**Kick-off: single-axis AC servo motor with its drive**

We sell motion parts online to small machine builders and retrofitters. They want a matched motor and drive that works on the day it arrives. The price is in the middle of the market. Plan for 20,000 sets a year.

**Motor**
- 750 W: 2.39 N m at 3000 rpm, with 7.17 N m peak for acceleration. It must turn smoothly at low speed.
- At least 8,000 position counts per turn.
- Shaft load of 335 N radially, 20 mm from the mounting face, with 167.5 N pushing inward. Bearing life 20,000 h at 3000 rpm.
- Fits the usual 80 mm square mount: pilot 70 h7, 3 mm high; four M6 cap screws on a 90 mm circle, put in from behind; shaft 19 h6, 35 mm long, with a 6 mm key.
- At most 170 mm long behind the mounting face. Leads aside, nothing lies over 60 mm from the shaft axis.
- Splashed with oil and coolant.

**Drive**
- 220 V three-phase mains. Pulse, analogue and serial commands. A stop input that removes torque if its wire breaks.
- Stands in a cabinet at up to 40 °C, IP20, with no routine upkeep.
- At most 85 mm wide, 185 mm high and 185 mm deep without plugs. Cabinet plates have two M5 threads, 140 mm apart vertically, reached from the front.
- Takes our stock cables: 15-pole high-density D-sub for feedback, 44-pole for commands.

**Both**
- At most 4.5 kg together, for the parcel rate.
- Must survive a 1 m drop in the carton. Most returns of such goods are transit damage or wrong wiring, so nothing may arrive loose, and power plugs must not fit each other's sockets.
- Vertical axes, which need a holding brake, are out of scope.

We machine, wind and assemble in house. Regional suppliers cover sheet metal, forging, casting, moulding, rubber, powder metal, profiles, springs and circuit boards.

# The design

## What the shaft and the mains ask for

2.39 N m × 314 rad/s = 750 W, so torque and speed agree. Peak torque is three times rated.

The bearing centres lie 12 and 110.5 mm behind the mounting face, a span of 98.5 mm. With 335 N at 20 mm in front of the face, the front bearing carries 335 × 130.5 / 98.5 = 444 N and the rear one 109 N. The front bearing also takes the 167.5 N thrust.

## Choices that set the layout

| Choice | Taken | Alternative | Why the alternative loses |
|---|---|---|---|
| Output | Rotor directly on the shaft | Smaller motor with a 3:1 gearhead | The motor would turn at 9000 rpm, 600 Hz with eight poles, and the gears add play and length |
| Motor body | Extruded tube between two castings | One deep die-cast can | 1° of draft over 117 mm is 2 mm a side to turn out of the bore |
| Body metal | Aluminium | Iron | The housing, about 120 cm³, gains 0.5 kg and the flange 0.2 kg; the set passes 4.5 kg |
| Drive boards | Two, upright, side by side | One large board | The two cover about 340 cm²; the whole permitted side is 342 cm² before any wall |
| Drive cooling | Fins in free air | Fan | It wears and draws in dust, against the no-upkeep rule |

## 2.39 N m from a 75 mm stator

Twelve tooth coils face eight poles. Their end turns reach less than 6 mm past the 60.2 mm stack, which keeps the motor short. A slot of about 90 mm² holds 108 wires of 0.63 mm: 33.7 mm² of copper, 37% fill.

I estimate 0.8 N m per ampere when warm, so rated torque takes 3 A and peak torque 9 A. The crest of 9 A is 12.7 A. The inverter module's 18 A holds at a 25 °C case; its limit on the hot sink must be worked out.

Magnets pull toward the teeth every 360 / 24 = 15°. The rotor therefore has two 30 mm rows of magnets, turned 7.5° against each other, so that the main ripple of one row opposes the other's. The gap is 1 mm over the magnets and 0.5 mm over the two sleeves that hold their outer ends.

## Holding the shaft and the hot stator

The front bearing is a 6204. Its equivalent load is about 0.56 × 444 + 2 × 167.5 = 584 N, and (12,700 / 584)³ million turns is about 57,000 h. A slim 61904, with about 6.4 kN, would last under 10,000 h.

Inward thrust passes through a circlip on the shaft and another in the flange. The shaft's groove sees 167.5 N / 31 mm² = 5.4 MPa. The rear 6202 slides in its seat against a wave washer, so heat does not jam the shaft. Bending at the front bearing is 335 × 32 / 785 = 14 MPa. The 19 mm circlip groove sees 335 × 25 / 673 = 12 MPa, or about 37 MPa with a notch factor of 3, low against C45's 250 MPa or so in fatigue.

The stack is 75.09 mm across in a 75 mm bore. Aluminium outgrows steel by about 0.0008 mm per kelvin here, so the grip would vanish some 110 K above room temperature. A 3 mm dowel then carries the torque: 7.17 N m / 37.5 mm = 191 N, or 27 MPa in shear.

## Bolts, coolant and leads

Behind the flange, the housing's corners shrink to a radius of 39.8 mm. That leaves 5.2 mm round each mounting bolt's axis, against the 5 mm of a 10 mm M6 head.

A lip seal closes the shaft. O-rings of 1.5 mm cord close both housing joints at 23% squeeze. The rear cover's gasket and the outlet's grommet are squeezed from 1 to 0.8 mm by feet round their screws, so the screwdriver does not set the seal.

The power lead (6.5 mm) and encoder lead (5.5 mm) leave forward through a low hood, 52.5 mm above the axis. The flange's corners reach farther, 54.5 mm.

## A case 48.5 mm wide, with its heat on one side

The heat sink is also the chassis. The inverter, rectifier and braking transistor are screwed to its milled seat, and their legs rise through the power board 8.5 mm away. The control board stands 11 mm farther left. It stops 93 mm behind the front, leaving full height for the 30 mm capacitors.

At rated current I estimate 13 W from the inverter and 5 W from the rectifier. The flanks of eighteen upright fins and the gaps between them give about 0.068 m². At 6 W/m²K the rise is 18 / (0.068 × 6) = 44 K.

Mains and braking resistor use a six-pole header, the motor a four-pole one. Their flange screws lie 50.5 and 35.3 mm apart, so a swapped plug cannot be screwed home. To keep the motor's plug from even being pushed into the mains header, that header is bought with a coding key in the slot over one middle pole. Any four neighbouring poles of the six include this one, so a rib of the four-pole plug always strikes the key. Both plugs come with the drive, screwed into their headers so that neither arrives loose; the mains plug has its rib at that pole cut off. The model leaves the two plugs out. Without current in the stop input, the inverter's shutdown pin is low.

## Pieces and processes at 20,000 sets

| Pieces | Material | Process | What it asks of the shape |
|---|---|---|---|
| Front flange, rear shield, encoder cover | Aluminium A380 | Die-cast, then machined | Draft; stock on fitted faces |
| Housing, heat sink | Aluminium 6063-T6 | Extruded, sawn, machined | One constant section |
| Laminations | M270-35A, 0.35 mm | Stamped, welded in a stack | Weld grooves in the rim |
| Shaft | Steel C45 | Turned, milled, ground | Steps fall both ways from a 26 mm collar |
| Rotor cores | Sintered steel | Pressed, sintered, reamed | Straight ribs space the magnets |
| Balance rings; magnet sleeves | 6061-T6; stainless 304 | Turned from tube; cut from tube | Round sections |
| End insulators; outlet | PBT-GF30 V0; PA6-GF30 V0 | Moulded | Draft |
| Slot liners | PET | Extruded, cut | Constant section |
| Case, port cover; display cover | PC-ABS V0; PC | Moulded | Draft thins the case's sides from 3 to about 1.4 mm at the rear |
| Outlet grommet; keypad | NBR; silicone | Pressed in moulds | Few undercuts |
| Cover gasket; label, insulating sheet | NBR; PET | Die-cut | Flat outlines |
| Four boards | FR4 | Etched, soldered | Flat outlines |

Bought: bearings, seals, magnets, key, screws, connectors, power devices, supply modules and a 2500-line hollow-shaft encoder.

## Assembly and service

1. Wind and varnish the stator, drop it into the hot housing and press the dowel in.
2. Screw on the rear shield and lay in the wave washer.
3. Build the rotor with the flange and front bearing on it, slide it in from the front and tighten four M4 screws.
4. Fit the encoder, earth and leads; close cover and outlet.
5. Screw the power devices to the sink, add the power board and solder it, then fit the control board.
6. Slide the case on. The display's leads are 170 mm long, so they plug in with the case 75 mm short of home.

Two screws free the case. With the control board off, a driver reaches the device screws through 6.4 mm holes in the power board, so it lifts off without desoldering.

## Verdict on each target

- **Rated torque, speed and power:** to be tested. By estimate, 3000 rpm takes 170 V of the inverter's 210 V.
- **Peak torque:** to be tested. I expect 7.17 N m up to about 2800 rpm and less above. More speed at peak would need fewer turns and more current.
- **Smooth running:** to be tested.
- **Position counts:** met, 2500 × 4 = 10,000 against 8,000.
- **Shaft loads and bearing life:** met by calculation, about 57,000 h at the front bearing against 20,000 h. The grease's life is to be confirmed.
- **Mount and shaft:** partly met. The M6 heads clear the housing by only 0.2 mm, which the extrusion's tolerance can use up, so its corners must shrink. The shaft stands out 35 mm, of which the 3 mm pilot leaves a hub 32 mm at most. The 20 mm step under the seal ends 0.5 mm in front of the pilot, so 31.5 mm are 19 h6, not 35; the step, seal and front bearing must move back, or the buyer be asked whether this will do. A hub pushed against the step clears the pilot by 0.1 mm if its bore has a 0.5 mm chamfer; with a larger one it rides up the step's own chamfer, and must be clamped with a gap to the pilot. A step 5 mm long would leave only 30 mm.
- **Motor size:** met, 151 of 170 mm long and 54.5 of 60 mm from the axis.
- **Splashes:** to be tested. The leads' plugs aren't sealed and need a dry place or sealed types.
- **Drive size:** met, 72.9 mm wide with screw heads, 164 mm high and 165.4 mm deep with its sockets; 85, 185 and 185 mm are allowed.
- **Cabinet fixing:** met, two 5.5 mm holes 140 mm apart, beyond the fins.
- **Mains, commands, stop input:** sockets and power parts are drawn; the command and stop circuits aren't in the model yet. To be tested. On single-phase mains the drive suits short duty only.
- **Stock cables:** the 15-pole and 44-pole sockets fit; their pin assignment is still to be matched to the cables.
- **IP20:** met; the vents are 2.2 mm wide and must keep out a 12.5 mm ball.
- **40 °C without upkeep:** there is no fan or filter. The sink's temperature, about 84 °C by estimate, is to be tested. The air inside must be worked out too: it sets the capacitors' life and may call for a larger sink.
- **Mass:** met by estimate, 2.9 + 1.1 = 4.0 kg against 4.5 kg. The two power plugs add about 0.03 kg, which leaves 0.47 kg for the carton if the parcel rate counts it.
- **1 m drop:** to be tested once the carton is designed. Silicone beads steady the capacitors, and squeezed rubber rings keep the display cover from swinging.
- **Power plugs not interchangeable:** met. A six-pole plug cannot enter the four-pole header's 28.5 mm opening. The six-pole header's 43.7 mm one would let a four-pole plug in, but the coding key bars it in all three positions.
- **Price at this volume:** not costed; to be done before release.

Two more points stay open. The motor sheds about 78 W partly through the machine's flange, so the derating for a plastic mount must be worked out. The encoder and pulse lines rely on their receivers' own protection against static; CN1 and CN2 need suppressor diodes.

design.py (build123d, millimetres) builds the pieces and their assembly, and ends with product, the parts list, where each made piece names the folder of its shop programs. Its other words: bodies: what moves as one, the first standing still; joins: how the copies of a body hold; joints: a tree, each at 0 in the pose drawn; after: joints that move first; holds_by: the pair that keeps a setting, or hand, or load; stops: copies that meet at the end of a range; cables: drawn only; order: each copy with the way it comes from, and how far; show: about six seconds of the product at work; stands: false if it is held, hung or bolted down; mounted: what a wall, door or bench holds; comes_out: pulls right out; in_place: wound, tied or threaded where it sits; limbs: a latch, tab or flap that bends as part of its piece; carries: the load of its use; yearly: how many are made in a year; spec: the ratings, loads, sizes and flows of such a product; drives: what moves each axis. Part 1 of 2:

FILE: design.py
"""AC servo set: a 750 W motor of the 80 mm frame, and its 220 V drive."""

from math import cos, hypot, radians, sin, tan

from build123d import *


# ======== Motor sizes: z along the shaft, 0 at the flange's face, y up ========
FRAME, FRAME_R, FLANGE_T = 80, 5, 9
PILOT_D, PILOT_H = 70, 3  # 80 mm servo flange: pilot 70 h7, four M6 bolts on a 90 circle
MOUNT_PCD, MOUNT_D, MOUNT_SINK = 90, 6.6, 9
TIE_X, TIE_Y, TIE_HOLE, TIE_THREAD = 21.3, 35, 4.5, 13
NOTCH_W, NOTCH_DEEP = 9, 4.5
POCKET_R0, POCKET_R1, POCKET_DEEP, SPOKE_W = 19.5, 31.5, 3, 6
STOCK = 0.5  # left on die-cast faces that are machined
SEAL_D, SEAL_W, SEAL_Z, LIP_D = 32, 5, -2.5, 29
BORE_D, SPIGOT_D, SPIGOT_L = 75, 74.96, 6
CORD, ORING_ROOT, ORING_W, ORING_BACK = 1.5, 72.7, 2, 3  # cord, groove, and its middle behind the joint face
FRONT_BEARING, FRONT_BEARING_Z = (20, 47, 14, 28.6), -19  # 6204: bore, outside, width, inner ring
REAR_BEARING, REAR_BEARING_Z = (15, 35, 11, 21.4), -116  # 6202
FRONT_SEAT_Z = FRONT_BEARING_Z + FRONT_BEARING[2]
HUB_R, HUB_Z = 27, -23
CLIP_GROOVE_D, CLIP_GROOVE_W, CLIP_T = 49.5, 1.85, 1.75  # DIN 472
SHAFT_GROOVE_D, SHAFT_GROOVE_W, SHAFT_CLIP_T = 19, 1.3, 1.2  # DIN 471

HOUSING_Z = -126
FLAT_W, WAIST_R = 50, 39.8
GROOVE_W, GROOVE_FIRST, GROOVE_PITCH = 2.3, 7.5, 4.5
GROOVE_DEEP, GROOVE_OVER_SCREW = (1.4, 2.2, 2.8, 2.8), 1.5
STOP_D, STOP_L = 74, 8  # the stator's shoulder
LABEL_W, LABEL_L, LABEL_T, LABEL_Z = 28, 44, 0.1, -64

SLOTS, POLES = 12, 8
SHEET_T, SHEETS = 0.35, 172
STACK_Z = -33
STACK_L = round(SHEETS * SHEET_T, 1)
STACK_END = STACK_Z - STACK_L
STATOR_D, STATOR_BORE, STATOR_TURN = 75.09, 46, 7.5  # shrink fit
DOWEL_D, DOWEL_L, DOWEL_HOLE, DOWEL_R, DOWEL_TOOTH = 3, 4, 2.98, 36.1, 270  # keys the stator when the housing is hot
DOWEL_Z, DOWEL_ANGLE = STACK_Z - STACK_L / 2, DOWEL_TOOTH + STATOR_TURN
TOOTH_W, SLOT_NECK, SLOT_TOP, SLOT_FLOOR, SLOT_OPEN, SLOT_R = 6, 24, 25, 34, 2.4, 1
SEAMS, SEAM_D = 4, 2.4  # weld grooves
HALF_SLOT = 180 / SLOTS
LINER_T, LINER_PLAY, LINER_OUT = 0.5, 0.12, 1.2
CHEEK_T, CHEEK_D, RIM_R, RIM_H = 1.5, 72, 34.6, 9.5  # end insulator
COIL_R0, COIL_R1, COIL_R2, NEEDLE_W, TURNS, WIRE_D, TAIL_R = 25.7, 32.4, 33.1, 1.7, 54, 0.63, 29.5
BOARD_T = 1.6
STAR_D, STAR_BORE, LEAD_PAD_R, LEAD_ANGLES = 73, 45, 25, (60, 90, 120)
TAIL_HOLE, LEAD_HOLE = 0.9, 1.3
STAR_Z = STACK_END - RIM_H - BOARD_T

SHAFT_D, SHAFT_OUT, SHOULDER_Z, KEY_ANGLE = 19, 35, 3.5, 32  # 19 h6; the seal's 20 mm step ends just in front of the pilot
KEY_W, KEY_L, KEYWAY_W, KEYWAY_DEEP, KEYWAY_L = 6, 25, 5.97, 3.5, 25.5  # DIN 6885, keyway P9
END_THREAD, END_THREAD_L = 6, 15
JOURNAL_FIT, PRESS_FIT = 0.01, 0.04
COLLAR_D, CORE_BORE, NECK_D, STEP_D, STUB_D = 26, 22, 20, 12, 9
STUB_END, STUB_THREAD, STUB_THREAD_L = -141.5, 4, 10
CORE_D, CORE_L, CORE_RIB_W, CORE_RIB_H, SKEW = 38, 30, 1.1, 0.6, 7.5
MAGNET_T, MAGNET_EDGE, MAGNET_ARC = 3, 1.2, 41
RING_D, RING_BORE, RING_T, RING_HOLE, RING_HOLE_R = 44.1, 21.98, 4, 3, 17.5  # balance ring
SLEEVE_D, SLEEVE_T, SLEEVE_L = 45, 0.4, 16
COLLAR_Z, CORE_END = STACK_Z + RING_T, STACK_Z - 2 * CORE_L

SHIELD_D, SHIELD_Z, SHIELD_ROOM_R, EAR_R = 79, -130, 33.5, 4.2
WEB_Z, WEB_T, REAR_HUB_R, REAR_HUB_Z, WEB_HOLE = -117.5, 3, 21, -104, 24
WIRE_HOLE_R, WIRE_HOLE = 26, 5
ENCODER_D, ENCODER_H, ENCODER_Z, TETHER_R, TETHER_T = 36.8, 22, -122, 23.5, 0.4
EARTH_AT, EARTH_Z, EARTH_LUG_T, BARREL_Y, BARREL_L = (-26.5, 0), -123.5, 0.8, 6.5, 7
GASKET_T, GASKET_SET = 1, 0.8  # free and squeezed
COVER_FOOT_D, OUTLET_FOOT_D, FOOT_PLAY = 5, 4.5, 0.4  # feet round the screws set the gaskets' squeeze
BODY_L, COVER_D, COVER_WALL, COVER_LUG_T, COVER_SCREW_R, COVER_THREAD = 151, 74, 2, 3, 32, 7.5
COVER_Z = SHIELD_Z - GASKET_SET
PAD_Y, PAD_T, WINDOW_W, WINDOW_R, COVER_WINDOW_Z = 39, 6.4, 11, 3.5, (-148, -138)  # the outlet's seat
OUTLET_W, OUTLET_Z, OUTLET_EAVES, OUTLET_TOP, OUTLET_WALL = 25, (-151, -131), 47, 52.5, 1.8
OUTLET_SCREW_X, OUTLET_SCREW_Z, OUTLET_LUG_T, OUTLET_THREAD = 9.3, -143, 2, 4
MOUTH_RIM, GRIP = 3.2, 0.3  # the grommet is so much fuller against the mouth and against each lead
OUTLET_Y, SKIRT_L = PAD_Y + GASKET_SET, PAD_T + 1.2
LEAD_X, LEAD_Y, POWER_LEAD_D, ENCODER_LEAD_D, GRIP_Z = 4, 44, 6.5, 5.5, -137
HOOD_L, BOOT_L, BOOT_Y, BARE_L = 4, 6, 1.5, 7  # the plugs; the power lead's cores stand free of its sheath

# ======== Drive sizes: x to the right, y back from the front, z up ========
DRIVE_AT, DRIVE_TURN = (78.7, 24.7, 0), -29.3
CASE_W, CASE_H = 48.5, 164
CASE_L, FRONT_WALL, SIDE_WALL, ROOM_DRAFT = 158, 2.5, 3, 0.58
BAY_X, BAY_Z, BAY_DEEP = (7, 24.3), (30, 125.5), 1.5  # the D-subs' recess
DSUB_H, DSUB_FLANGE_Y = 12.5, 2.3
DSUBS = {15: (107.8, 30.8, 25), 44: (59.3, 53, 47.04)}  # IEC 60807 shells E and B: height, flange, jack posts
HEADER_PITCH, HEADER_H, HEADER_L, HEADER_END, HEADER_PIN_Y = 7.62, 8.6, 12, 9.1, 10
HEADERS = {4: 97.6, 6: 36}  # poles: height of the middle
CODED = (6, 3)  # header and slot with a coding key: a four-pole plug covers this slot wherever it is offered
PORT_X, PORT_Z, PORT_H, PORT_SUNK, PORT_T = (8.7, 27.1), 15.9, 16.4, 1.2, 1.3
PORT_PADS = ((9.9, 22.5), (23.6, 26))
PORT_FRAME_Y, HOOK_X, HOOK_L, HOOK_BEND, BARB = 10, (16, 20), 10.7, 7.5, 1.1  # the barbs overlap the frame by 0.9
GATE_POCKET_W, GATE_POCKET_DEEP, PORT_PLAY = 3, 0.5, 0.15  # a pocket in the floor of the groove round the cover takes its gate's stub
PORT_SEAT_X = (PORT_X[0] + GATE_POCKET_DEEP, PORT_X[1])
WINDOW_PLAY = 0.3
LEDGE_Z, PANEL_Y = 131.5, 8
PIVOT_Y, PIVOT_Z, PIVOT_D, LUG_W, LUG_R = 4.2, 160.2, 3, 2.5, 2.4
EYE_D, THROAT_W, JAW_T, SLIT_W, RING_GAP = 3.3, 2.65, 1, 0.8, 0.75  # the cover's eyes, and the room of its 1 mm friction rings
FLAP_T, FLAP_IN, FLAP_GAP, NAIL_X, NAIL_L, NAIL_R = 1.5, 0.4, 0.3, 30.8, 12, 1.8
DIGITS_W, DIGITS_H, DIGITS_Z = 38, 9, 151.5
KEYS, KEY_PITCH, KEYS_Z, BUTTON_D, SWITCH_H, KEY_GAP = 5, 7.6, 136, 4, 1.6, 0.75
DISPLAY_W, DISPLAY_Z, DISPLAY_Y, DISPLAY_SCREW = 40.5, (129, 160), 15, (15, 142)
KEYPAD_W, KEYPAD_H, KEYPAD_T = 39, 6.6, DISPLAY_Y - PANEL_Y - FRONT_WALL
VENT_W, VENT_PITCH, VENT_FIRST, VENTS = 2.2, 6, 32, 19

SINK_X, SINK_T, SINK_W, SINK_Y, SINK_Z = 45, 5.5, 59.5, 11.5, (1.8, 162.2)
FINS, FIN_PITCH, FIN_T, BACK_T = 18, 8, 2, 3
SEAT_X, SEAT_Y = 44.5, (31, 78)  # milled seat of the power devices
LIP_X, LIP_L = (1.6, 6.4), 8
CASE_SCREWS = [(CASE_L - 4.5, z) for z in (22, 142)]
BACK_W, FIXING_D, FIXINGS = 70.5, 5.5, [(65, z) for z in (12, 152)]  # two M5, which a driver reaches past the fins
# On the two upright boards, X is the drive's height and Y its depth; their parts face left.
POWER_X, LOWER_POST, UPPER_POST = 36, 9, 11
CONTROL_X = POWER_X - BOARD_T - UPPER_POST
BOARD_X, BOARD_FRONT, BOARD_NOTCH, POWER_L, CONTROL_L = (5, 159), 3.5, (125, 32), 149.5, 93
STACK_HOLES = [(9.5, 24.5), (72, 24.5), (120, 24.5), (9.5, 88.5), (154, 88.5)]
REAR_HOLES = [(43, 144.5), (122, 144.5)]
DEVICE_T = 5.4
INVERTER_AT, INVERTER_SCREWS, BRIDGE_AT, CHOPPER_AT = (100, 64.5), 39, (24.5, 56.5), (58, 48.5)
INVERTER_OFFSET = 0.85  # SDIP-25L: its fixing holes lie off the middle, toward the signal legs
DEVICE_HOLES = [*[(INVERTER_AT[0] + s * INVERTER_SCREWS / 2, INVERTER_AT[1] + INVERTER_OFFSET) for s in (-1, 1)], BRIDGE_AT, CHOPPER_AT]
CAPACITORS = [(24, 126), (62, 126)]
RELAY_AT, GATE_SUPPLY_AT, LOGIC_SUPPLY_AT, LINK_AT = (59.5, 101), (99, 124), (138, 126), (146, 52)
CONTROL_PLUG_AT, DISPLAY_PLUG_AT, LOOP_Y, LOOP_R = (135, 87), (-7, 135), 135, 5.5
EARTH_PAD_AT, SINK_EARTH_AT = (120, 15), (141, 24.5)
FOIL_T, THERMAL_PAD_T = 0.25, 0.3
# The power devices' legs: SDIP-25L from its middle, GUFP and TO-247 from their fixing holes
SIGNAL_LEGS = [(20.75 - u, 12.6) for u in (0, 2.35, 5.95, 8.3, 10.65, 14.25, 16.6, 20.2, 22.55, 24.9, 28.5, 30.85, 34.45, 36.8, 39.15, 41.5)]
POWER_LEGS = [(u - 20.7, -12.6) for u in (0, 4.7, 9.4, 14.1, 20.6, 27.1, 31.8, 36.5, 41.2)]
BRIDGE_LEGS, CHOPPER_LEGS = [(7.5 * k, -18.5) for k in range(-2, 3)], [(5.45 * k, -19.9) for k in (-1, 0, 1)]
SUPPLY_PINS, CAPACITOR_PITCH = [(-9.3, 19.25), (1.45, 19.25), (-9.3, -19.25), (-1.3, -19.25)], 10
DSUB_LOCK_Y, USB_PIN_Y, USB_LUGS = 12.8, 16.2, [(s * 6, 13.85) for s in (-1, 1)]
LINK_SIGNALS = "+5V GND +5V GND IU IW BUS_OK BUS_HIGH HU LU HV LV HW LW ENABLE FAULT RELAY CHOP +5V GND"
DISPLAY_SIGNALS = "+3V3 GND CLOCK DATA LATCH KEYS"


# ======== Helpers ========
def polar(r, angle):
    return r * cos(radians(angle)), r * sin(radians(angle))


def ring_of(r, count, start=0):
    return [polar(r, start + k * 360 / count) for k in range(count)]


TIES = [(TIE_X, TIE_Y), (TIE_Y, -TIE_X), (-TIE_X, -TIE_Y), (-TIE_Y, TIE_X)]
MOUNTS = ring_of(MOUNT_PCD / 2, 4, 45)
COVER_SCREWS = ring_of(COVER_SCREW_R, 4, 45)
TETHER_SCREWS = ring_of(TETHER_R, 3, 30)
WIRE_HOLES = [polar(WIRE_HOLE_R, a) for a in LEAD_ANGLES]
OUTLET_SCREWS = [(s * OUTLET_SCREW_X, OUTLET_SCREW_Z) for s in (-1, 1)]
DOWEL_PLANE = Plane((*polar(DOWEL_R, DOWEL_ANGLE), DOWEL_Z), x_dir=(0, 0, 1), z_dir=polar(1, DOWEL_ANGLE))
SEAM_PLACES = ring_of(STATOR_D / 2, SEAMS, 30)
PITCH = {2.5: 0.45, 3: 0.5, 4: 0.7, 6: 1}
CUT = Mode.SUBTRACT


def at_z(z):
    return Plane.XY.offset(z)


def at_y(y):
    """Sketch in x and z; the normal is -y."""
    return Plane.XZ.offset(-y)


def at_x(x):
    return Plane.YZ.offset(x)


def corner(before, at, after):
    """The corner's point, or start, middle and end of the arc that rounds it."""
    p = Vector(*at[:2])
    if len(at) == 2:
        return [p]
    a, b = ((Vector(*q[:2]) - p).normalized() for q in (before, after))
    half = radians(a.get_angle(b)) / 2
    return [p + a * (at[2] / tan(half)), p + (a + b).normalized() * (at[2] / sin(half) - at[2]), p + b * (at[2] / tan(half))]


def outline(plane, points):
    """A polygon; a third number rounds that corner."""
    points = list(points)
    if sum(a[0] * b[1] - b[0] * a[1] for a, b in zip(points, points[1:] + points[:1])) < 0:
        points.reverse()
    corners = [corner(points[k - 1], p, points[(k + 1) % len(points)]) for k, p in enumerate(points)]
    with BuildSketch(plane) as s:
        with BuildLine():
            for here, ahead in zip(corners, corners[1:] + corners[:1]):
                if len(here) == 3:
                    ThreePointArc(*here)
                if (ahead[0] - here[-1]).length > 1e-6:
                    Line(here[-1], ahead[0])
        make_face()
    return s.sketch


def panel(plane, u, v, r=0):
    return outline(plane, [(u[i], v[j], r)[:3 if r else 2] for i, j in ((0, 0), (1, 0), (1, 1), (0, 1))])


def discs(plane, places, d):
    with BuildSketch(plane) as s:
        with Locations(*places):
            Circle(d / 2)
    return s.sketch


def slots(plane, places, length, width, turn=0):
    with BuildSketch(plane) as s:
        with Locations(*places):
            SlotOverall(length, width, rotation=turn)
    return s.sketch


def hexagon(plane, flats):
    with BuildSketch(plane) as s:
        RegularPolygon(flats / 2, 6, major_radius=False)
    return s.sketch


def about(middle, size):
    return middle - size / 2, middle + size / 2


def block(x, y, z, mode=Mode.ADD):
    extrude(panel(at_z(min(z)), x, y), abs(z[1] - z[0]), mode=mode)


def turned(points, mode=Mode.ADD):
    """Revolves a half section of (radius, z) about z."""
    revolve(outline(Plane.XZ, points), Axis.Z, mode=mode)


def tube(bore, d, z0, z1, mode=Mode.ADD):
    turned([(bore / 2, z0), (d / 2, z0), (d / 2, z1), (bore / 2, z1)], mode)


def drill_depth(d, thread):
    return thread + 3 * PITCH[d]


def tapped(d, thread, sink=0.3):
    """The room of a blind tapped hole, from z = 0 downward."""
    core, deep = (d - PITCH[d]) / 2, drill_depth(d, thread)
    with BuildPart() as p:
        turned([(0, 0), (d / 2 + sink, 0), (d / 2, -sink), (d / 2, -thread), (core, -thread), (core, -deep), (0, -deep - core * tan(radians(20)))])
    return p.part


# ======== Motor: frame ========
def flange_casting():
    """The front flange as it leaves the die, which parts at the back of the square."""
    back, pilot, spigot, seat = -FLANGE_T - STOCK, PILOT_D / 2 + STOCK, BORE_D / 2 + STOCK, FRONT_BEARING[1] / 2 - STOCK
    end, floor = -FLANGE_T - SPIGOT_L - STOCK, PILOT_H - POCKET_DEEP - 3
    with BuildPart() as p:
        with BuildSketch(at_z(back)):
            RectangleRounded(FRAME, FRAME, FRAME_R)
        extrude(amount=FLANGE_T + 2 * STOCK, taper=1.5)
        tube(0, 2 * pilot + 2, back, STOCK, CUT)
        turned([(LIP_D / 2, SEAL_Z + STOCK), (SEAL_D / 2 - 0.8, SEAL_Z + STOCK), (SEAL_D / 2 - 0.4, PILOT_H), (pilot - 0.1, PILOT_H), (pilot + 0.1, STOCK),
                (spigot + 0.2, STOCK), (spigot + 0.2, back), (spigot - 0.1, end), (34, end), (33.3, floor, 1.5), (HUB_R + 0.8, floor, 1.5),
                (HUB_R, HUB_Z), (seat + 0.2, HUB_Z), (seat - 0.5, FRONT_SEAT_Z - STOCK), (20.7, FRONT_SEAT_Z - STOCK),
                (20, FRONT_SEAT_Z + 0.7), (LIP_D / 2 + 0.2, FRONT_SEAT_Z + 0.7)])
        for angle in range(0, 360, 45):  # ribs between hub and spigot
            extrude(panel(at_z(floor + 0.5).rotated((0, 0, angle + 22.5)), (HUB_R - 1.5, 35.5), about(0, 3.2)), -9, taper=3)
        with BuildSketch(at_z(PILOT_H)) as pockets:
            Circle(POCKET_R1)
            Circle(POCKET_R0, mode=CUT)
            for angle in (45, -45):
                Rectangle(FRAME, SPOKE_W, rotation=angle, mode=CUT)
            fillet(pockets.vertices(), 2)
        extrude(amount=-POCKET_DEEP, mode=CUT)
        walls = [f for f in p.faces() if abs(f.bounding_box().size.Z - POCKET_DEEP) < 0.01 and f.center().Z > 0]
        draft(walls, at_z(PILOT_H), 10)
        fillet([e for f in p.faces().filter_by(Plane.XY) if abs(f.center().Z - PILOT_H + POCKET_DEEP) < 0.01 for e in f.edges()], 0.8)
        for angle in range(0, 360, 90):  # open seats of the four tie screws
            extrude(slots(at_z(STOCK).rotated((0, 0, angle)), [(TIE_X, TIE_Y + 5)], NOTCH_W + 10, NOTCH_W, 90), -NOTCH_DEEP - STOCK, taper=4, mode=CUT)
        extrude(discs(at_z(back), MOUNTS, MOUNT_D - 0.6), FLANGE_T + 2 * STOCK, taper=3, mode=CUT)
    return p.part


def spigot_line(face_z, way, length):
    """A spigot from its joint face to its end, with the O-ring's groove and a lead-in."""
    r, (near, far) = SPIGOT_D / 2, about(ORING_BACK, ORING_W)
    return [(x, face_z + way * z) for x, z in ((r, 0), (r, near), (ORING_ROOT / 2, near), (ORING_ROOT / 2, far), (r, far), (r, length - 0.6), (r - 0.6, length))]


def make_front_flange():
    seat, end = FRONT_BEARING[1] / 2, -FLANGE_T - SPIGOT_L
    with BuildPart() as p:
        add(flange_casting())
        turned([(FRAME, 0), (PILOT_D / 2, 0), (PILOT_D / 2, PILOT_H - 0.4), (PILOT_D / 2 - 0.4, PILOT_H), (FRAME, PILOT_H)], CUT)
        turned([(FRAME, -FLANGE_T), *spigot_line(-FLANGE_T, -1, SPIGOT_L), (HUB_R + 4, end), (HUB_R + 4, HUB_Z), (FRAME, HUB_Z)], CUT)
        turned([(0, FRONT_SEAT_Z), (seat, FRONT_SEAT_Z), (seat, HUB_Z + 0.5), (seat + 0.5, HUB_Z), (0, HUB_Z)], CUT)
        tube(0, CLIP_GROOVE_D, FRONT_BEARING_Z - CLIP_GROOVE_W, FRONT_BEARING_Z, CUT)
        turned([(0, SEAL_Z), (SEAL_D / 2, SEAL_Z), (SEAL_D / 2, PILOT_H - 0.6), (SEAL_D / 2 + 0.6, PILOT_H), (0, PILOT_H)], CUT)
        with Locations(*MOUNTS):
            CounterSinkHole(MOUNT_D / 2, MOUNT_SINK / 2, FLANGE_T + 1, 90)
        extrude(discs(at_z(0), TIES, TIE_HOLE), -FLANGE_T, mode=CUT)
    return p.part


def housing_section(bore):
    """The extrusion: four grooved flats, and hollow corners for the mounting bolts."""
    with BuildSketch() as s:
        Rectangle(FRAME, FLAT_W)
        Rectangle(FLAT_W, FRAME)
        Circle(WAIST_R)
        fillet(s.vertices(), 0.8)
        for k, deep in enumerate(GROOVE_DEEP):
            for side in (-1, 1):
                depth = GROOVE_OVER_SCREW if (k, side) == (3, -1) else deep
                with PolarLocations(FRAME / 2, 4 if k > 1 else 2):  # top and bottom keep a plain band for the label
                    with Locations((0, side * (GROOVE_FIRST + k * GROOVE_PITCH))):
                        RectangleRounded(2 * depth, GROOVE_W, 0.6, mode=CUT)
        Circle(bore / 2, mode=CUT)
    return s.sketch


def housing_bore():
    r, stop = BORE_D / 2, STOP_D / 2
    return [(r + 0.5, -FLANGE_T), (r, -FLANGE_T - 1.2), (r, STACK_END), (stop, STACK_END), (stop, STACK_END - STOP_L),
            (r, STACK_END - STOP_L - 2), (r, HOUSING_Z + 1.2), (r + 0.5, HOUSING_Z)]


def make_housing():
    with BuildPart() as p:
        extrude(at_z(HOUSING_Z) * housing_section(STOP_D - 1), -FLANGE_T - HOUSING_Z, dir=(0, 0, 1))
        turned([(0, -FLANGE_T), *housing_bore(), (0, HOUSING_Z)], CUT)
        with Locations(*[Location((*t, z), (flip, 0, 0)) for t in TIES for z, flip in ((-FLANGE_T, 0), (HOUSING_Z, 180))]):
            add(tapped(4, TIE_THREAD), mode=CUT)
        extrude(discs(DOWEL_PLANE, [(0, 0)], DOWEL_HOLE), DOWEL_L + 1, mode=CUT)
    return p.part


def shield_casting():
    """The rear shield as it leaves the die, which parts at its joint face."""
    face, back, spigot, seat = HOUSING_Z + STOCK, SHIELD_Z - STOCK, BORE_D / 2 + STOCK, REAR_BEARING[1] / 2 - STOCK
    floor = WEB_Z - WEB_T
    with BuildPart() as p:
        with BuildSketch(at_z(face)) as plate:
            Circle(SHIELD_D / 2)
            with Locations(*TIES):
                Circle(EAR_R)
            fillet([v for v in plate.vertices() if abs(hypot(v.X, v.Y) - SHIELD_D / 2) < 0.01 and abs(v.Y) > 1], 2)
        extrude(amount=back - face)
        draft(p.faces().filter_by(Plane.XY, reverse=True), at_z(face), -2)
        tube(0, 2 * SHIELD_ROOM_R + 3, back, face, CUT)
        turned([(WEB_HOLE / 2, WEB_Z + STOCK), (seat - 0.4, WEB_Z + STOCK), (seat + 0.2, REAR_HUB_Z), (REAR_HUB_R - 0.5, REAR_HUB_Z),
                (REAR_HUB_R, WEB_Z, 1), (spigot - 0.1, WEB_Z), (spigot + 0.2, face), (spigot + 0.2, back), (SHIELD_ROOM_R, back),
                (SHIELD_ROOM_R - 0.6, floor, 1), (WEB_HOLE / 2 + 0.3, floor)])
        for places, d, top in ((COVER_SCREWS, 10, back), (TETHER_SCREWS, 8, ENCODER_Z - STOCK), ([EARTH_AT], 9.5, EARTH_Z - STOCK)):
            extrude(discs(at_z(floor + 0.5), places, d), top - floor - 0.5, taper=3)
        extrude(discs(at_z(floor), WIRE_HOLES, WIRE_HOLE + 0.5), WEB_T, taper=5, mode=CUT)
    return p.part


def make_rear_shield():
    seat = REAR_BEARING[1] / 2
    with BuildPart() as p:
        add(shield_casting())
        turned([(FRAME, HOUSING_Z), *spigot_line(HOUSING_Z, 1, WEB_Z - HOUSING_Z), (FRAME, WEB_Z)], CUT)
        turned([(0, WEB_Z), (seat, WEB_Z), (seat, REAR_HUB_Z - 0.6), (seat + 0.6, REAR_HUB_Z), (0, REAR_HUB_Z)], CUT)
        tube(0, 2 * FRAME, SHIELD_Z - 1, SHIELD_Z, CUT)
        extrude(discs(at_z(SHIELD_Z), TIES, TIE_HOLE), HOUSING_Z - SHIELD_Z, mode=CUT)
        for places, d, top in ((TETHER_SCREWS, 3, ENCODER_Z), ([EARTH_AT], 4, EARTH_Z)):
            extrude(discs(at_z(top), places, 10), -1, mode=CUT)
            extrude(discs(at_z(top), places, d), WEB_Z + 1 - top, mode=CUT)
        with Locations(*[Location((*c, SHIELD_Z), (180, 0, 0)) for c in COVER_SCREWS]):
            add(tapped(3, COVER_THREAD), mode=CUT)
    return p.part


COVER_HOLLOWS = [at_z(-BODY_L).rotated((0, 0, a)) for a in range(45, 360, 90)]


def cover_room():
    r = COVER_D / 2
    with BuildPart() as p:
        turned([(0, COVER_Z), (r - COVER_WALL, COVER_Z), (r - COVER_WALL - 0.7, COVER_WALL - BODY_L, 1), (0, COVER_WALL - BODY_L)])
        extrude(outline(at_x(-r), [(PAD_Y - PAD_T, COVER_Z), (r, COVER_Z), (r, -BODY_L), (PAD_Y - PAD_T - 0.8, -BODY_L)]), COVER_D, mode=CUT)
        for plane in COVER_HOLLOWS:
            extrude(slots(plane, [(COVER_SCREW_R + 5, 0)], 22, 12), COVER_Z + BODY_L, taper=2.2, mode=CUT)
    return p.part


def cover_casting():
    """A cup with four hollows for its screws, and a pad for the outlet."""
    length, r = COVER_Z + BODY_L, COVER_D / 2
    with BuildPart() as p:
        turned([(0, COVER_Z), (r, COVER_Z), (r - 0.5, -BODY_L, 2.5), (0, -BODY_L)])
        extrude(panel(at_z(COVER_Z), about(0, OUTLET_W + 1), (PAD_Y - 10, PAD_Y + 0.7), 0.8), -length, taper=1.1)
        add(cover_room(), mode=CUT)
        for plane in COVER_HOLLOWS:
            extrude(slots(plane, [(COVER_SCREW_R + 5, 0)], 18, 8), length - COVER_LUG_T, taper=2.2, mode=CUT)
        extrude(discs(at_z(COVER_Z), COVER_SCREWS, COVER_FOOT_D), GASKET_SET, taper=3)
    return p.part


def cover_window(y, inset=0):
    return panel(at_y(y), about(0, WINDOW_W - 2 * inset), (COVER_WINDOW_Z[0] + inset, COVER_WINDOW_Z[1] - inset), WINDOW_R - inset)


def make_encoder_cover():
    with BuildPart() as p:
        add(cover_casting())
        block(about(0, COVER_D), (PAD_Y, PAD_Y + 2), (-BODY_L, COVER_Z), CUT)
        extrude(cover_window(PAD_Y), PAD_T + 1.5, mode=CUT)
        with Locations(*[Location((x, PAD_Y, z), (-90, 0, 0)) for x, z in OUTLET_SCREWS]):  # blind, so that no water passes the gasket
            add(tapped(2.5, OUTLET_THREAD, 0.15), mode=CUT)
        extrude(discs(at_z(SHIELD_Z), COVER_SCREWS, 3.4), -GASKET_SET - COVER_LUG_T, mode=CUT)
    return p.part


def make_cover_gasket():
    with BuildPart() as p:
        with BuildSketch():
            Circle(COVER_D / 2)
            Circle(SHIELD_ROOM_R, mode=CUT)
            with Locations(*COVER_SCREWS):
                Circle(4.8)
                Circle((COVER_FOOT_D + FOOT_PLAY) / 2, mode=CUT)
        extrude(amount=GASKET_T)
    return p.part


def arch(z, inset, foot):
    """The outlet's section across the motor: leaning sides under a round roof."""
    half, eaves = OUTLET_W / 2 - inset, OUTLET_EAVES - 0.4 * inset
    lean = (eaves - foot) * tan(radians(3))
    with BuildSketch(at_z(z)) as s:
        with BuildLine():
            Polyline((lean - half, eaves), (-half, foot), (half, foot), (half - lean, eaves))
            ThreePointArc((half - lean, eaves), (0, OUTLET_TOP - inset), (lean - half, eaves))
        make_face()
    return s.sketch


def hood(inset, foot):
    z0, z1 = OUTLET_Z[0] + inset, OUTLET_Z[1] - inset
    with BuildPart() as p:
        extrude(arch(z0, inset, foot), z1 - z0)
        extrude(outline(at_x(-OUTLET_W), [(foot, z0), (OUTLET_TOP + 1, z0 + 0.3), (OUTLET_TOP + 1, z1 - 0.3), (foot, z1)]), 2 * OUTLET_W, mode=Mode.INTERSECT)
    return p.part


def outlet_hollows(y, d):
    return slots(at_y(y), [(s * (OUTLET_SCREW_X + 3), OUTLET_SCREW_Z) for s in (-1, 1)], d + 6, d)


def outlet_room():
    with BuildPart() as p:
        add(hood(OUTLET_WALL, OUTLET_Y))
        extrude(outlet_hollows(OUTLET_TOP, 8), OUTLET_TOP - OUTLET_Y, taper=1, mode=CUT)
        extrude(arch(OUTLET_Z[1] - 3, MOUTH_RIM, OUTLET_Y), 4)  # mouth for the grommet
    return p.part


def make_outlet():
    with BuildPart() as p:
        add(hood(0, OUTLET_Y))
        fillet([e for e in p.edges() if e.center().Y > OUTLET_Y + 1], 1)
        add(outlet_room(), mode=CUT)
        extrude(outlet_hollows(OUTLET_TOP, 5.4), OUTLET_TOP - OUTLET_Y - OUTLET_LUG_T, taper=1, mode=CUT)
        extrude(discs(at_y(OUTLET_Y), OUTLET_SCREWS, OUTLET_FOOT_D), GASKET_SET, taper=1)
        extrude(discs(at_y(PAD_Y), OUTLET_SCREWS, 2.7), -GASKET_SET - OUTLET_LUG_T, mode=CUT)
    return p.part


def lead_bores():
    with BuildPart() as p:
        for x, d in ((-LEAD_X, POWER_LEAD_D), (LEAD_X, ENCODER_LEAD_D)):
            extrude(discs(at_z(GRIP_Z), [(x, LEAD_Y)], d - 2 * GRIP), 8)
    return p.part


def make_outlet_grommet():
    """A gasket under the outlet, with a block that grips both leads and a skirt that lines the cover's window."""
    with BuildPart() as p:
        extrude(panel(at_y(PAD_Y), about(0, OUTLET_W), OUTLET_Z, 1), -GASKET_T)
        extrude(arch(GRIP_Z, MOUTH_RIM - GRIP, PAD_Y), OUTLET_Z[1] - GRIP_Z)
        extrude(arch(GRIP_Z, OUTLET_WALL, PAD_Y), OUTLET_Z[1] - OUTLET_WALL - 0.3 - GRIP_Z)  # shoulder against a pull
        extrude(cover_window(PAD_Y, 0.1), SKIRT_L)
        extrude(cover_window(PAD_Y + GASKET_T, 0.1 + GASKET_T), GASKET_T + SKIRT_L, mode=CUT)
        extrude(outlet_hollows(PAD_Y, OUTLET_FOOT_D + FOOT_PLAY), -GASKET_T, mode=CUT)
        add(lead_bores(), mode=CUT)
    return p.part


def make_label():
    with BuildPart() as p:
        extrude(panel(Plane.XY, about(0, LABEL_W), about(0, LABEL_L), 1), LABEL_T)
    return p.part


# ======== Motor: stator ========
def slot_half(u, inset=0):
    """Half a slot's width, u from the axis."""
    return u * tan(radians(HALF_SLOT)) - (TOOTH_W / 2 + inset) / cos(radians(HALF_SLOT))


def slot_corners():
    side = [(STATOR_BORE / 2 - 1, SLOT_OPEN / 2), (SLOT_NECK, SLOT_OPEN / 2, 0.3), (SLOT_TOP, slot_half(SLOT_TOP), 0.3), (SLOT_FLOOR, slot_half(SLOT_FLOOR), SLOT_R)]
    return [(u, -v, *r) for u, v, *r in side] + side[::-1]


def stator_section(d, bore):
    """A tooth lies along +x."""
    with BuildSketch() as s:
        Circle(d / 2)
        Circle(bore / 2, mode=CUT)
        with PolarLocations(0, SLOTS, HALF_SLOT):
            add(outline(Plane.XY, slot_corners()), mode=CUT)
    return s.sketch


def dowel_notch():
    floor, half = DOWEL_R - 0.2, DOWEL_D / 2 + 0.1
    return [(floor, -half, 0.3), (FRAME / 2 - 1, -half, 0.3), (FRAME / 2 - 1, half, 0.3), (floor, half, 0.3)]


def make_lamination():
    with BuildPart() as p:
        extrude(stator_section(STATOR_D, STATOR_BORE), SHEET_T)
        extrude(discs(Plane.XY, SEAM_PLACES, SEAM_D), SHEET_T, mode=CUT)
        extrude(outline(Plane.XY.rotated((0, 0, DOWEL_TOOTH)), dowel_notch()), SHEET_T, mode=CUT)
    return p.part


def make_end_insulator():
    with BuildPart() as p:
        extrude(stator_section(CHEEK_D, STATOR_BORE + 0.6), CHEEK_T)
        turned([(RIM_R, CHEEK_T), (CHEEK_D / 2, CHEEK_T), (CHEEK_D / 2 - 0.15, RIM_H), (RIM_R + 0.15, RIM_H)])
        with BuildSketch(at_z(CHEEK_T)):  # a fence on each tooth keeps its coil out of the bore
            with PolarLocations(COIL_R0 - 1.1, SLOTS):
                RectangleRounded(1.3, 6.4, 0.4)
        extrude(amount=5, taper=1)
    return p.part


def liner_corners(inset):
    """The slot's wall from one tooth tip to the next, moved inward."""
    wall = [Vector(*c[:2]) for c in slot_corners()[1:-1]]
    inward = [(b - a).normalized().rotate(Axis.Z, 90) for a, b in zip(wall, wall[1:])]
    first, *folds, last = [p + (m + n) * (inset / (1 + m.dot(n))) for p, m, n in zip(wall, inward[:1] + inward, inward + inward[-1:])]
    return [(first.X, first.Y), *((p.X, p.Y, SLOT_R - inset) for p in folds), (last.X, last.Y)]


def liner_section():
    return outline(Plane.XY, liner_corners(LINER_PLAY) + liner_corners(LINER_PLAY + LINER_T)[::-1])


def make_slot_liner():
    with BuildPart() as p:
        extrude(liner_section(), STACK_L + 2 * LINER_OUT)
    return p.part


def make_coil():
    """The turns round one tooth, drawn as their envelope, with both tails; z = 0 is the stack's rear face."""
    window_w, window_l = TOOTH_W + 2 * (LINER_PLAY + LINER_T), STACK_L + 2 * CHEEK_T
    with BuildPart() as p:
        sections, (c, s) = [], polar(1, HALF_SLOT)
        for r in (COIL_R0, COIL_R1, COIL_R2):  # out to the winding needle's lane, or to the liner's floor
            build = min(r * s / c - NEEDLE_W / 2, (SLOT_FLOOR - LINER_PLAY - LINER_T - r * c) / s) - window_w / 2
            sections.append(panel(at_x(r), about(0, window_w + 2 * build), about(STACK_L / 2, window_l + 2 * build), build + 1))
        loft(sections, ruled=True)
        extrude(panel(at_x(COIL_R0), about(0, window_w), about(STACK_L / 2, window_l), 0.25), COIL_R2 - COIL_R0, mode=CUT)
        extrude(discs(at_z(0), [polar(TAIL_R, s * HALF_SLOT / 2) for s in (-1, 1)], WIRE_D), -RIM_H - BOARD_T - 1)
    return p.part


def make_star_board():
    with BuildPart() as p:
        tube(STAR_BORE, STAR_D, 0, BOARD_T)
        extrude(discs(Plane.XY, ring_of(TAIL_R, 2 * SLOTS), TAIL_HOLE), BOARD_T, mode=CUT)
        extrude(discs(Plane.XY, [polar(LEAD_PAD_R, a) for a in LEAD_ANGLES], LEAD_HOLE), BOARD_T, mode=CUT)
    return p.part


# ======== Motor: rotor ========
def shaft_steps():
    """(diameter, front z, rear z), from the output end."""
    stations = [(SHAFT_D, SHAFT_OUT), (FRONT_BEARING[0] + JOURNAL_FIT, SHOULDER_Z), (COLLAR_D, FRONT_BEARING_Z), (CORE_BORE + PRESS_FIT, COLLAR_Z),
                (NECK_D, CORE_END - RING_T - 2), (REAR_BEARING[0] + JOURNAL_FIT, REAR_BEARING_Z + REAR_BEARING[2]), (STEP_D, REAR_BEARING_Z - 1),
                (STUB_D - 0.01, ENCODER_Z), (0, STUB_END)]
    return [(d, z, below[1]) for (d, z), below in zip(stations, stations[1:])]


def shaft_line(stock=None):
    """The half section; each step has a lead-in on the end that looks away from the collar."""
    line = []
    for k, (d, front, rear) in enumerate(shaft_steps()):
        more = (stock or {}).get(k, 0)
        r, c = d / 2 + more, 0.4 + more
        line += [(r - c, front), (r, front - c)] if front >= FRONT_BEARING_Z else [(r, front)]
        line += [(r, rear + c), (r - c, rear)] if rear <= COLLAR_Z else [(r, rear)]
    return line


def make_shaft():
    with BuildPart() as p:
        turned([(0, SHAFT_OUT), *shaft_line(), (0, STUB_END)])
        tube(SHAFT_GROOVE_D, COLLAR_D, FRONT_SEAT_Z, FRONT_SEAT_Z + SHAFT_GROOVE_W, CUT)
        extrude(slots(at_y(SHAFT_D / 2), [(0, SHAFT_OUT)], 2 * KEYWAY_L, KEYWAY_W, 90), KEYWAY_DEEP, mode=CUT)
        with Locations((0, 0, SHAFT_OUT)):
            add(tapped(END_THREAD, END_THREAD_L), mode=CUT)
        with Locations(Location((0, 0, STUB_END), (180, 0, 0))):
            add(tapped(STUB_THREAD, STUB_THREAD_L), mode=CUT)
    return p.part


def make_key():
    with BuildPart() as p:
        extrude(slots(at_y(0), [(0, 0)], KEY_L, KEY_W, 90), -KEY_W)
        chamfer(p.faces().filter_by(Axis.Y).edges(), 0.25)
        extrude(discs(at_y(0), [(0, 0)], 3), -KEY_W, mode=CUT)  # jacking thread
        extrude(discs(at_y(KEY_W), [(0, 0)], 4.4), 0.7, taper=45, mode=CUT)
    return p.part


def core_section(bore):
    with BuildSketch() as s:
        Circle(CORE_D / 2)
        with PolarLocations(CORE_D / 2, POLES, 180 / POLES):  # ribs that space the magnets
            RectangleRounded(2 * CORE_RIB_H, CORE_RIB_W, 0.3)
        if bore:
            Circle(bore / 2, mode=CUT)
    return s.sketch


def press_bore(length, d=CORE_BORE):
    r = d / 2
    return [(r + 0.5, length), (r, length - 0.5), (r, 0.5), (r + 0.5, 0)]


def make_rotor_core():
    with BuildPart() as p:
        extrude(core_section(CORE_BORE), CORE_L)
        turned([(0, CORE_L), *press_bore(CORE_L), (0, 0)], CUT)
    return p.part


def make_magnet():
    r, half = CORE_D / 2, MAGNET_ARC / 2
    with BuildPart() as p:
        with BuildSketch():
            with BuildLine():
                ThreePointArc(polar(r + MAGNET_EDGE, -half), (r + MAGNET_T, 0), polar(r + MAGNET_EDGE, half))
                Line(polar(r + MAGNET_EDGE, half), polar(r, half))
                ThreePointArc(polar(r, half), (r, 0), polar(r, -half))
                Line(polar(r, -half), polar(r + MAGNET_EDGE, -half))
            make_face()
        extrude(amount=CORE_L, dir=(0, 0, 1))
    return p.part


def make_balance_ring():
    r = RING_D / 2
    with BuildPart() as p:
        turned([*press_bore(RING_T, RING_BORE), (r - 0.4, 0), (r, 0.4), (r, RING_T - 0.4), (r - 0.4, RING_T)])
        extrude(discs(Plane.XY, ring_of(RING_HOLE_R, POLES), RING_HOLE), RING_T, mode=CUT)  # for balancing putty
    return p.part


def make_magnet_sleeve():
    with BuildPart() as p:
        tube(SLEEVE_D - 2 * SLEEVE_T, SLEEVE_D, 0, SLEEVE_L)
    return p.part


# ======== Motor: bought parts ========
def ball_path(bore, outside):
    """Radius of the balls' circle, and of a ball."""
    return (bore + outside) / 4, 0.145 * (outside - bore)


def make_inner_ring(bore, outside, width, land):
    path, ball = ball_path(bore, outside)
    with BuildPart() as p:
        turned([(bore / 2, 0, 0.6), (land / 2, 0), (land / 2, width), (bore / 2, width, 0.6)])
        with Locations((0, 0, width / 2)):
            Torus(path, ball + 0.02, mode=CUT)
    return p.part


def make_outer_ring(bore, outside, width, land):
    """With the envelope of its balls, and two sunk shields."""
    (path, ball), r0, r2 = ball_path(bore, outside), land / 2 + 0.3, outside / 2
    r1, shield = path + 0.6 * ball, 0.7
    with BuildPart() as p:
        turned([(r0, 0.3), (r1, 0.3), (r1, 0), (r2, 0, 0.6), (r2, width, 0.6), (r1, width), (r1, width - 0.3), (r0, width - 0.3),
                (r0, width - shield), (r1, width - shield), (r1, shield), (r0, shield)])
        with Locations((0, 0, width / 2)):
            Torus(path, ball)
    return p.part


def make_circlip(bore, d, thick, lug_r, gap):
    with BuildPart() as p:
        with BuildSketch():
            Circle(d / 2)
            Circle(bore / 2, mode=CUT)
            with Locations((d / 2, 0)):
                Rectangle(d, gap, mode=CUT)
            with Locations(*[((lug_r ** 2 - (gap / 2 + 2) ** 2) ** 0.5, s * (gap / 2 + 2)) for s in (-1, 1)]):
                Circle(1.9)
                Circle(1, mode=CUT)
        extrude(amount=thick)
    return p.part


def make_wave_washer():
    """Three waves, drawn 0.2 higher than the gap in which they press."""
    thick, high = 0.4, REAR_BEARING_Z - WEB_Z + 0.2
    rims = [Edge.make_spline([Vector(*polar(r, a), (high - thick) * (1 + cos(radians(3 * a))) / 2) for a in range(0, 360, 10)], periodic=True) for r in (14.2, 17)]
    with BuildPart() as p:
        extrude(Face.make_surface_from_curves(*rims), thick, dir=(0, 0, 1))
    return p.part


def make_shaft_seal():
    r0, r1 = FRONT_BEARING[0] / 2, SEAL_D / 2 + 0.1
    with BuildPart() as p:
        turned([(r1, 0), (r1, SEAL_W, 0.4), (15, SEAL_W), (14.6, SEAL_W - 1.5), (13.2, SEAL_W - 1.5), (12.8, SEAL_W), (r0 + 0.6, SEAL_W),
                (r0, SEAL_W - 1), (r0 + 0.6, 2.6), (r0 - 0.1, 1.2), (r0 + 0.7, 0.4), (12, 0.4), (12.2, 2.3), (14.4, 2.3), (14.6, 0)])
    return p.part


def make_o_ring(bore, cord):
    with BuildPart() as p:
        Torus((bore + cord) / 2, cord / 2)
    return p.part


def make_dowel():
    with BuildPart() as p:
        tube(0, DOWEL_D, 0, DOWEL_L)
        chamfer(p.edges().filter_by(GeomType.CIRCLE), 0.3)
    return p.part


def make_wire_grommet():
    r = WIRE_HOLE / 2
    with BuildPart() as p:
        turned([(1.3, -1), (r + 1, -1, 0.5), (r + 1, 0), (r, 0), (r, WEB_T), (r + 1, WEB_T), (r + 1, WEB_T + 1, 0.5), (1.3, WEB_T + 1)])
    return p.part


def make_encoder_body():
    """With its spring plate and socket; it reaches from z = 0 backward."""
    with BuildPart() as p:
        turned([(7.2, 0), (ENCODER_D / 2, 0), (ENCODER_D / 2, -ENCODER_H, 1), (7.2, -ENCODER_H)])
        with BuildSketch():
            with PolarLocations(TETHER_R - 2, 3, 30):
                RectangleRounded(12, 11, 4)
            with PolarLocations(TETHER_R, 3, 30):
                SlotOverall(6, 3.3, rotation=90, mode=CUT)
        extrude(amount=-TETHER_T)
        block(about(LEAD_X, 13), (15, 21), about(-18, 5))
        block(about(LEAD_X, 11), (18.5, 21), about(-18, 3.4), CUT)
    return p.part


def make_encoder_hub():
    floor = STUB_END - ENCODER_Z - 0.5
    with BuildPart() as p:
        turned([(STUB_D / 2 + 0.5, 0), (7, 0), (7, -ENCODER_H), (2.2, -ENCODER_H), (2.2, floor), (STUB_D / 2, floor), (STUB_D / 2, -0.5)])
    return p.part


def make_wire_plug(width, thick, length):
    """A crimp housing with a key at one corner; it plugs toward -z."""
    with BuildPart() as p:
        extrude(outline(Plane.XY, [(-width / 2, -thick / 2), (width / 2, -thick / 2), (width / 2, thick / 2, 1), (-width / 2, thick / 2)]), length)
    return p.part


def make_ring_lug():
    with BuildPart() as p:
        tube(4.3, 8, 0, EARTH_LUG_T)
        with BuildSketch():  # teeth that bite into the seat and lock the screw
            with PolarLocations(2.3, 8):
                Rectangle(1.2, 0.6)
        extrude(amount=EARTH_LUG_T, mode=CUT)
        block(about(0, 3.6), (3, BARREL_Y), (0, EARTH_LUG_T))
        extrude(discs(at_z(0), [(0, BARREL_Y)], 3.6), BARREL_L)  # barrel, bent up
    return p.part


def plug_housing(columns, rows):
    """A latching housing of 4.14 pitch; the wires enter at z = 0."""
    pitch = 4.14
    w, h = columns * pitch + 1.6, rows * pitch + 1.6
    with BuildPart() as p:
        extrude(panel(Plane.XY, about(0, w), about(0, h), 0.5), 13)
        block(about(0, w + 1.4), about(0, h), (11, 13))
        block(about(0, 3), (h / 2, h / 2 + 1.2), (8, 11))
        block(about(0, 3), (h / 2 + 1.2, h / 2 + 2.2), (5, 19))  # latch
        with BuildSketch(at_z(13)):
            with GridLocations(pitch, pitch, columns, rows):
                RectangleRounded(3.6, 3.6, 0.7)
        extrude(amount=9)
        with BuildSketch(at_z(0), at_z(16)):
            with GridLocations(pitch, pitch, columns, rows):
                Circle(1.2)
        extrude(amount=6, mode=CUT)
    return p.part


def make_power_plug():
    return plug_housing(2, 2)


def make_encoder_plug():
    """With a hood and a boot that grips the lead's sheath."""
    with BuildPart() as p:
        add(plug_housing(3, 5))
        extrude(panel(at_z(2), about(0, 15.4), about(0, 23.4), 0.6), -HOOD_L - 2)
        extrude(panel(at_z(-HOOD_L), about(0, 12), about(0, 19.4), 0.6), 1, mode=CUT)
        extrude(discs(at_z(1 - HOOD_L), [(0, BOOT_Y)], ENCODER_LEAD_D + 2), -BOOT_L - 1, taper=3)
        extrude(discs(at_z(0), [(0, BOOT_Y)], ENCODER_LEAD_D), -HOOD_L - BOOT_L, mode=CUT)
    return p.part


def make_cap_screw(d, length):
    head, key = {2.5: (4.5, 2), 3: (5.5, 2.5), 4: (7, 3)}[d]
    with BuildPart() as p:
        turned([(0, -length), (0.38 * d, -length), (d / 2, 0.12 * d - length), (d / 2, 0), (head / 2, 0), (head / 2, 0.9 * d), (0.45 * head, d), (0, d)])
        extrude(hexagon(at_z(d), key), -0.55 * d, mode=CUT)
    return p.part


def make_pan_screw(d, length):
    head, high, tip, point = {2.2: (4.2, 1.8, 0.2, 1.76), 3: (5.6, 2.4, 1.15, 0.36), 4: (8, 3.1, 1.55, 0.48)}[d]
    with BuildPart() as p:
        turned([(0, -length), (tip, -length), (d / 2, point - length), (d / 2, 0), (head / 2, 0), (head / 2, high, 0.55 * high), (0, high)])
        with BuildSketch(at_z(high)):
            Rectangle(0.9 * d, 0.22 * d)
            Rectangle(0.22 * d, 0.9 * d)
        extrude(amount=-0.6 * high, mode=CUT)
    return p.part


# ======== Drive: chassis and covers ========
def sink_section(seat_x=SEAT_X):
    """The extrusion: a finned base, a back plate, and a lip for the case's screws."""
    root, back = SINK_X + SINK_T, CASE_L + BACK_T
    line = [(SINK_X, SINK_Y, 0.4), (CASE_W - 1.7, SINK_Y, 0.4), (CASE_W - 1.7, SINK_Y + 2.5, 0.4), (CASE_W + 0.2, SINK_Y + 2.5, 0.4), (CASE_W + 0.2, SINK_Y, 0.4)]
    for k in range(FINS):
        y = SINK_Y + k * FIN_PITCH
        line += [(SINK_W, y, 0.8), (SINK_W, y + FIN_T, 0.8), (root, y + FIN_T, 1), (root, y + FIN_PITCH if k < FINS - 1 else CASE_L, 1)]
    line += [(BACK_W, CASE_L, 0.8), (BACK_W, back, 0.8), (0, back, 0.8), (0, CASE_L, 0.4), (LIP_X[0], CASE_L), (LIP_X[0], CASE_L - LIP_L, 1),
             (LIP_X[1], CASE_L - LIP_L, 1), (LIP_X[1], CASE_L, 1), (SINK_X, CASE_L), (SINK_X, SEAT_Y[1] + 1), (seat_x, SEAT_Y[1]), (seat_x, SEAT_Y[0]), (SINK_X, SEAT_Y[0] - 1)]
    return outline(Plane.XY, line)

def make_heat_sink():
    with BuildPart() as p:
        extrude(at_z(SINK_Z[0]) * sink_section(SEAT_X - STOCK), SINK_Z[1] - SINK_Z[0])
        block((SEAT_X - 1, SEAT_X), (SINK_Y, CASE_L - 20), SINK_Z, CUT)
        extrude(discs(at_x(SEAT_X), [(y, z) for z, y in STACK_HOLES + REAR_HOLES + DEVICE_HOLES], 3), SINK_T + 1, mode=CUT)
        extrude(discs(at_x(SINK_X), [SINK_EARTH_AT[::-1]], 4), SINK_T, mode=CUT)
        extrude(discs(at_x(0), CASE_SCREWS, 3), LIP_X[1], mode=CUT)
        extrude(discs(at_y(CASE_L), FIXINGS, FIXING_D), -BACK_T, mode=CUT)
    return p.part


def header_pins(poles, v):
    return [((k - (poles - 1) / 2) * HEADER_PITCH, v) for k in range(poles)]


def header_length(poles):
    return (poles - 1) * HEADER_PITCH + 2 * HEADER_END


DSUB_X = CONTROL_X - BOARD_T - DSUB_H / 2
LUGS = [(FLAP_IN + FLAP_T + RING_GAP, 1), (CASE_W - FLAP_IN - FLAP_T - RING_GAP, -1)]  # outer face, and the way inward
BUTTONS = [((k - KEYS // 2) * KEY_PITCH, KEYS_Z) for k in range(KEYS)]
DISPLAY_HOLES = [(s * DISPLAY_SCREW[0], DISPLAY_SCREW[1]) for s in (-1, 1)]


def nail_lens(z):
    """The lens of the finger tab, and of the scoop under it."""
    with BuildPart() as p:
        with BuildSketch(Plane((NAIL_X, 0, z), x_dir=(1, 0, 0), z_dir=(0, -1, 1))):
            with BuildLine():
                ThreePointArc((NAIL_L / 2, 0.3), (0, NAIL_R), (-NAIL_L / 2, 0.3))
                Polyline((-NAIL_L / 2, 0.3), (-NAIL_L / 2, 0), (NAIL_L / 2, 0), (NAIL_L / 2, 0.3))
            make_face()
        revolve(axis=Axis((0, 0, z), (1, 0, 0)))
    return p.part


def case_room():
    """The inside of the case, open to the rear and toward the heat sink."""
    panel_back = PANEL_Y + FRONT_WALL
    with BuildPart() as p:
        extrude(panel(at_y(FRONT_WALL), (SIDE_WALL, CASE_W - SIDE_WALL), (SIDE_WALL, CASE_H - SIDE_WALL)), FRONT_WALL - CASE_L)
        draft(p.faces().filter_by(Axis.Y, reverse=True), at_y(FRONT_WALL), ROOM_DRAFT)
        block((SEAT_X - 0.2, CASE_W), (SINK_Y - 0.2, CASE_L), (0, CASE_H))
        block((CASE_W - 1.5, CASE_W), (SINK_Y - 0.2, SINK_Y + 2), (4, CASE_H - 4), CUT)  # tongue in the sink's groove
        extrude(panel(at_y(0), (-5, CASE_W + 5), (LEDGE_Z - FRONT_WALL, CASE_H + 5)), -panel_back, taper=1, mode=CUT)
        extrude(panel(at_y(0), (BAY_X[0] - 1.5, BAY_X[1] + 1.5), (BAY_Z[0] - 1.5, LEDGE_Z), 1), -BAY_DEEP - 1.7, taper=1, mode=CUT)
        extrude(panel(at_y(0), (PORT_SEAT_X[0] - 1.5, PORT_SEAT_X[1] + 1.5), about(PORT_Z, PORT_H + 3.4), 1), -PORT_FRAME_Y, taper=1, mode=CUT)  # the port's frame
        extrude(panel(at_y(PORT_FRAME_Y), (PORT_SEAT_X[0] + 0.7, PORT_SEAT_X[1] - 0.7), about(PORT_Z, PORT_H + 0.12)), PORT_FRAME_Y - FRONT_WALL, taper=0.6)
        bosses = [(CASE_W / 2 + x, z) for x, z in DISPLAY_HOLES]
        extrude(discs(at_y(panel_back), bosses, 4.8), panel_back - DISPLAY_Y, taper=1, mode=CUT)
        extrude(discs(at_y(DISPLAY_Y), bosses, 1.75), 5.5)
    return p.part


def make_case():
    with BuildPart() as p:
        block((0, CASE_W), (0, CASE_L), (0, CASE_H))
        fillet([e for e in p.edges() if e.center().Y < CASE_L - 1], 1)
        extrude(outline(at_x(0), [(0, LEDGE_Z), (PANEL_Y, LEDGE_Z + 0.15), (PANEL_Y, CASE_H), (0, CASE_H)]), CASE_W, mode=CUT)
        add(case_room(), mode=CUT)
        add(nail_lens(LEDGE_Z + 0.1), mode=CUT)
        for x, way in LUGS:  # the display cover's pivots
            nose = [(PIVOT_Y - LUG_R, z, LUG_R - 0.1) for z in about(PIVOT_Z, 2 * LUG_R)]
            extrude(outline(at_x(x), [*((PANEL_Y, z) for z in about(PIVOT_Z, 2 * LUG_R + 0.4)), *nose[::-1]]), way * LUG_W)
            extrude(discs(at_x(x), [(PIVOT_Y, PIVOT_Z)], PIVOT_D), -way * (RING_GAP + FLAP_T - 0.1))
            inner = x + way * LUG_W
            extrude(outline(at_z(PIVOT_Z - 3), [(inner, PANEL_Y), (inner, 1), (inner - way * 0.2, 1)]), 6, mode=CUT)
        extrude(panel(at_y(0), BAY_X, BAY_Z, 0.6), -BAY_DEEP, taper=3, mode=CUT)
        for z, length, _ in DSUBS.values():
            extrude(panel(at_y(0), about(DSUB_X, DSUB_H + 2 * WINDOW_PLAY), about(z, length + 2 * WINDOW_PLAY), 0.8), -4, mode=CUT)
        for poles, z in HEADERS.items():
            extrude(panel(at_y(0), about(POWER_X + HEADER_H / 2, HEADER_H + 2 * WINDOW_PLAY), about(z, header_length(poles) + 2 * WINDOW_PLAY)), -FRONT_WALL, mode=CUT)
        for x, high, deep in ((PORT_X, PORT_H, PORT_SUNK), (PORT_SEAT_X, PORT_H, FRONT_WALL), (PORT_X, GATE_POCKET_W, FRONT_WALL)):  # groove, seat, gate pocket
            extrude(panel(at_y(0), x, about(PORT_Z, high)), -deep, mode=CUT)
        extrude(panel(at_y(PANEL_Y), about(CASE_W / 2, DIGITS_W), about(DIGITS_Z, DIGITS_H), 0.6), -FRONT_WALL, mode=CUT)
        extrude(discs(at_y(PANEL_Y), [(CASE_W / 2 + x, z) for x, z in BUTTONS], BUTTON_D + 0.6), -FRONT_WALL, mode=CUT)
        extrude(discs(at_x(0), CASE_SCREWS, 3.4), SIDE_WALL, mode=CUT)
        rows = [VENT_FIRST + k * VENT_PITCH for k in range(VENTS)]
        extrude(slots(at_x(0), [(y, z) for y in rows for z in (24, 52, CASE_H - 52, CASE_H - 24)], 22, VENT_W, 90), SIDE_WALL, mode=CUT)
        for z in (0, CASE_H - SIDE_WALL):
            extrude(slots(at_z(z), [(x, y) for y in rows for x in (13.5, 31.5)], 14, VENT_W), SIDE_WALL, mode=CUT)
    return p.part
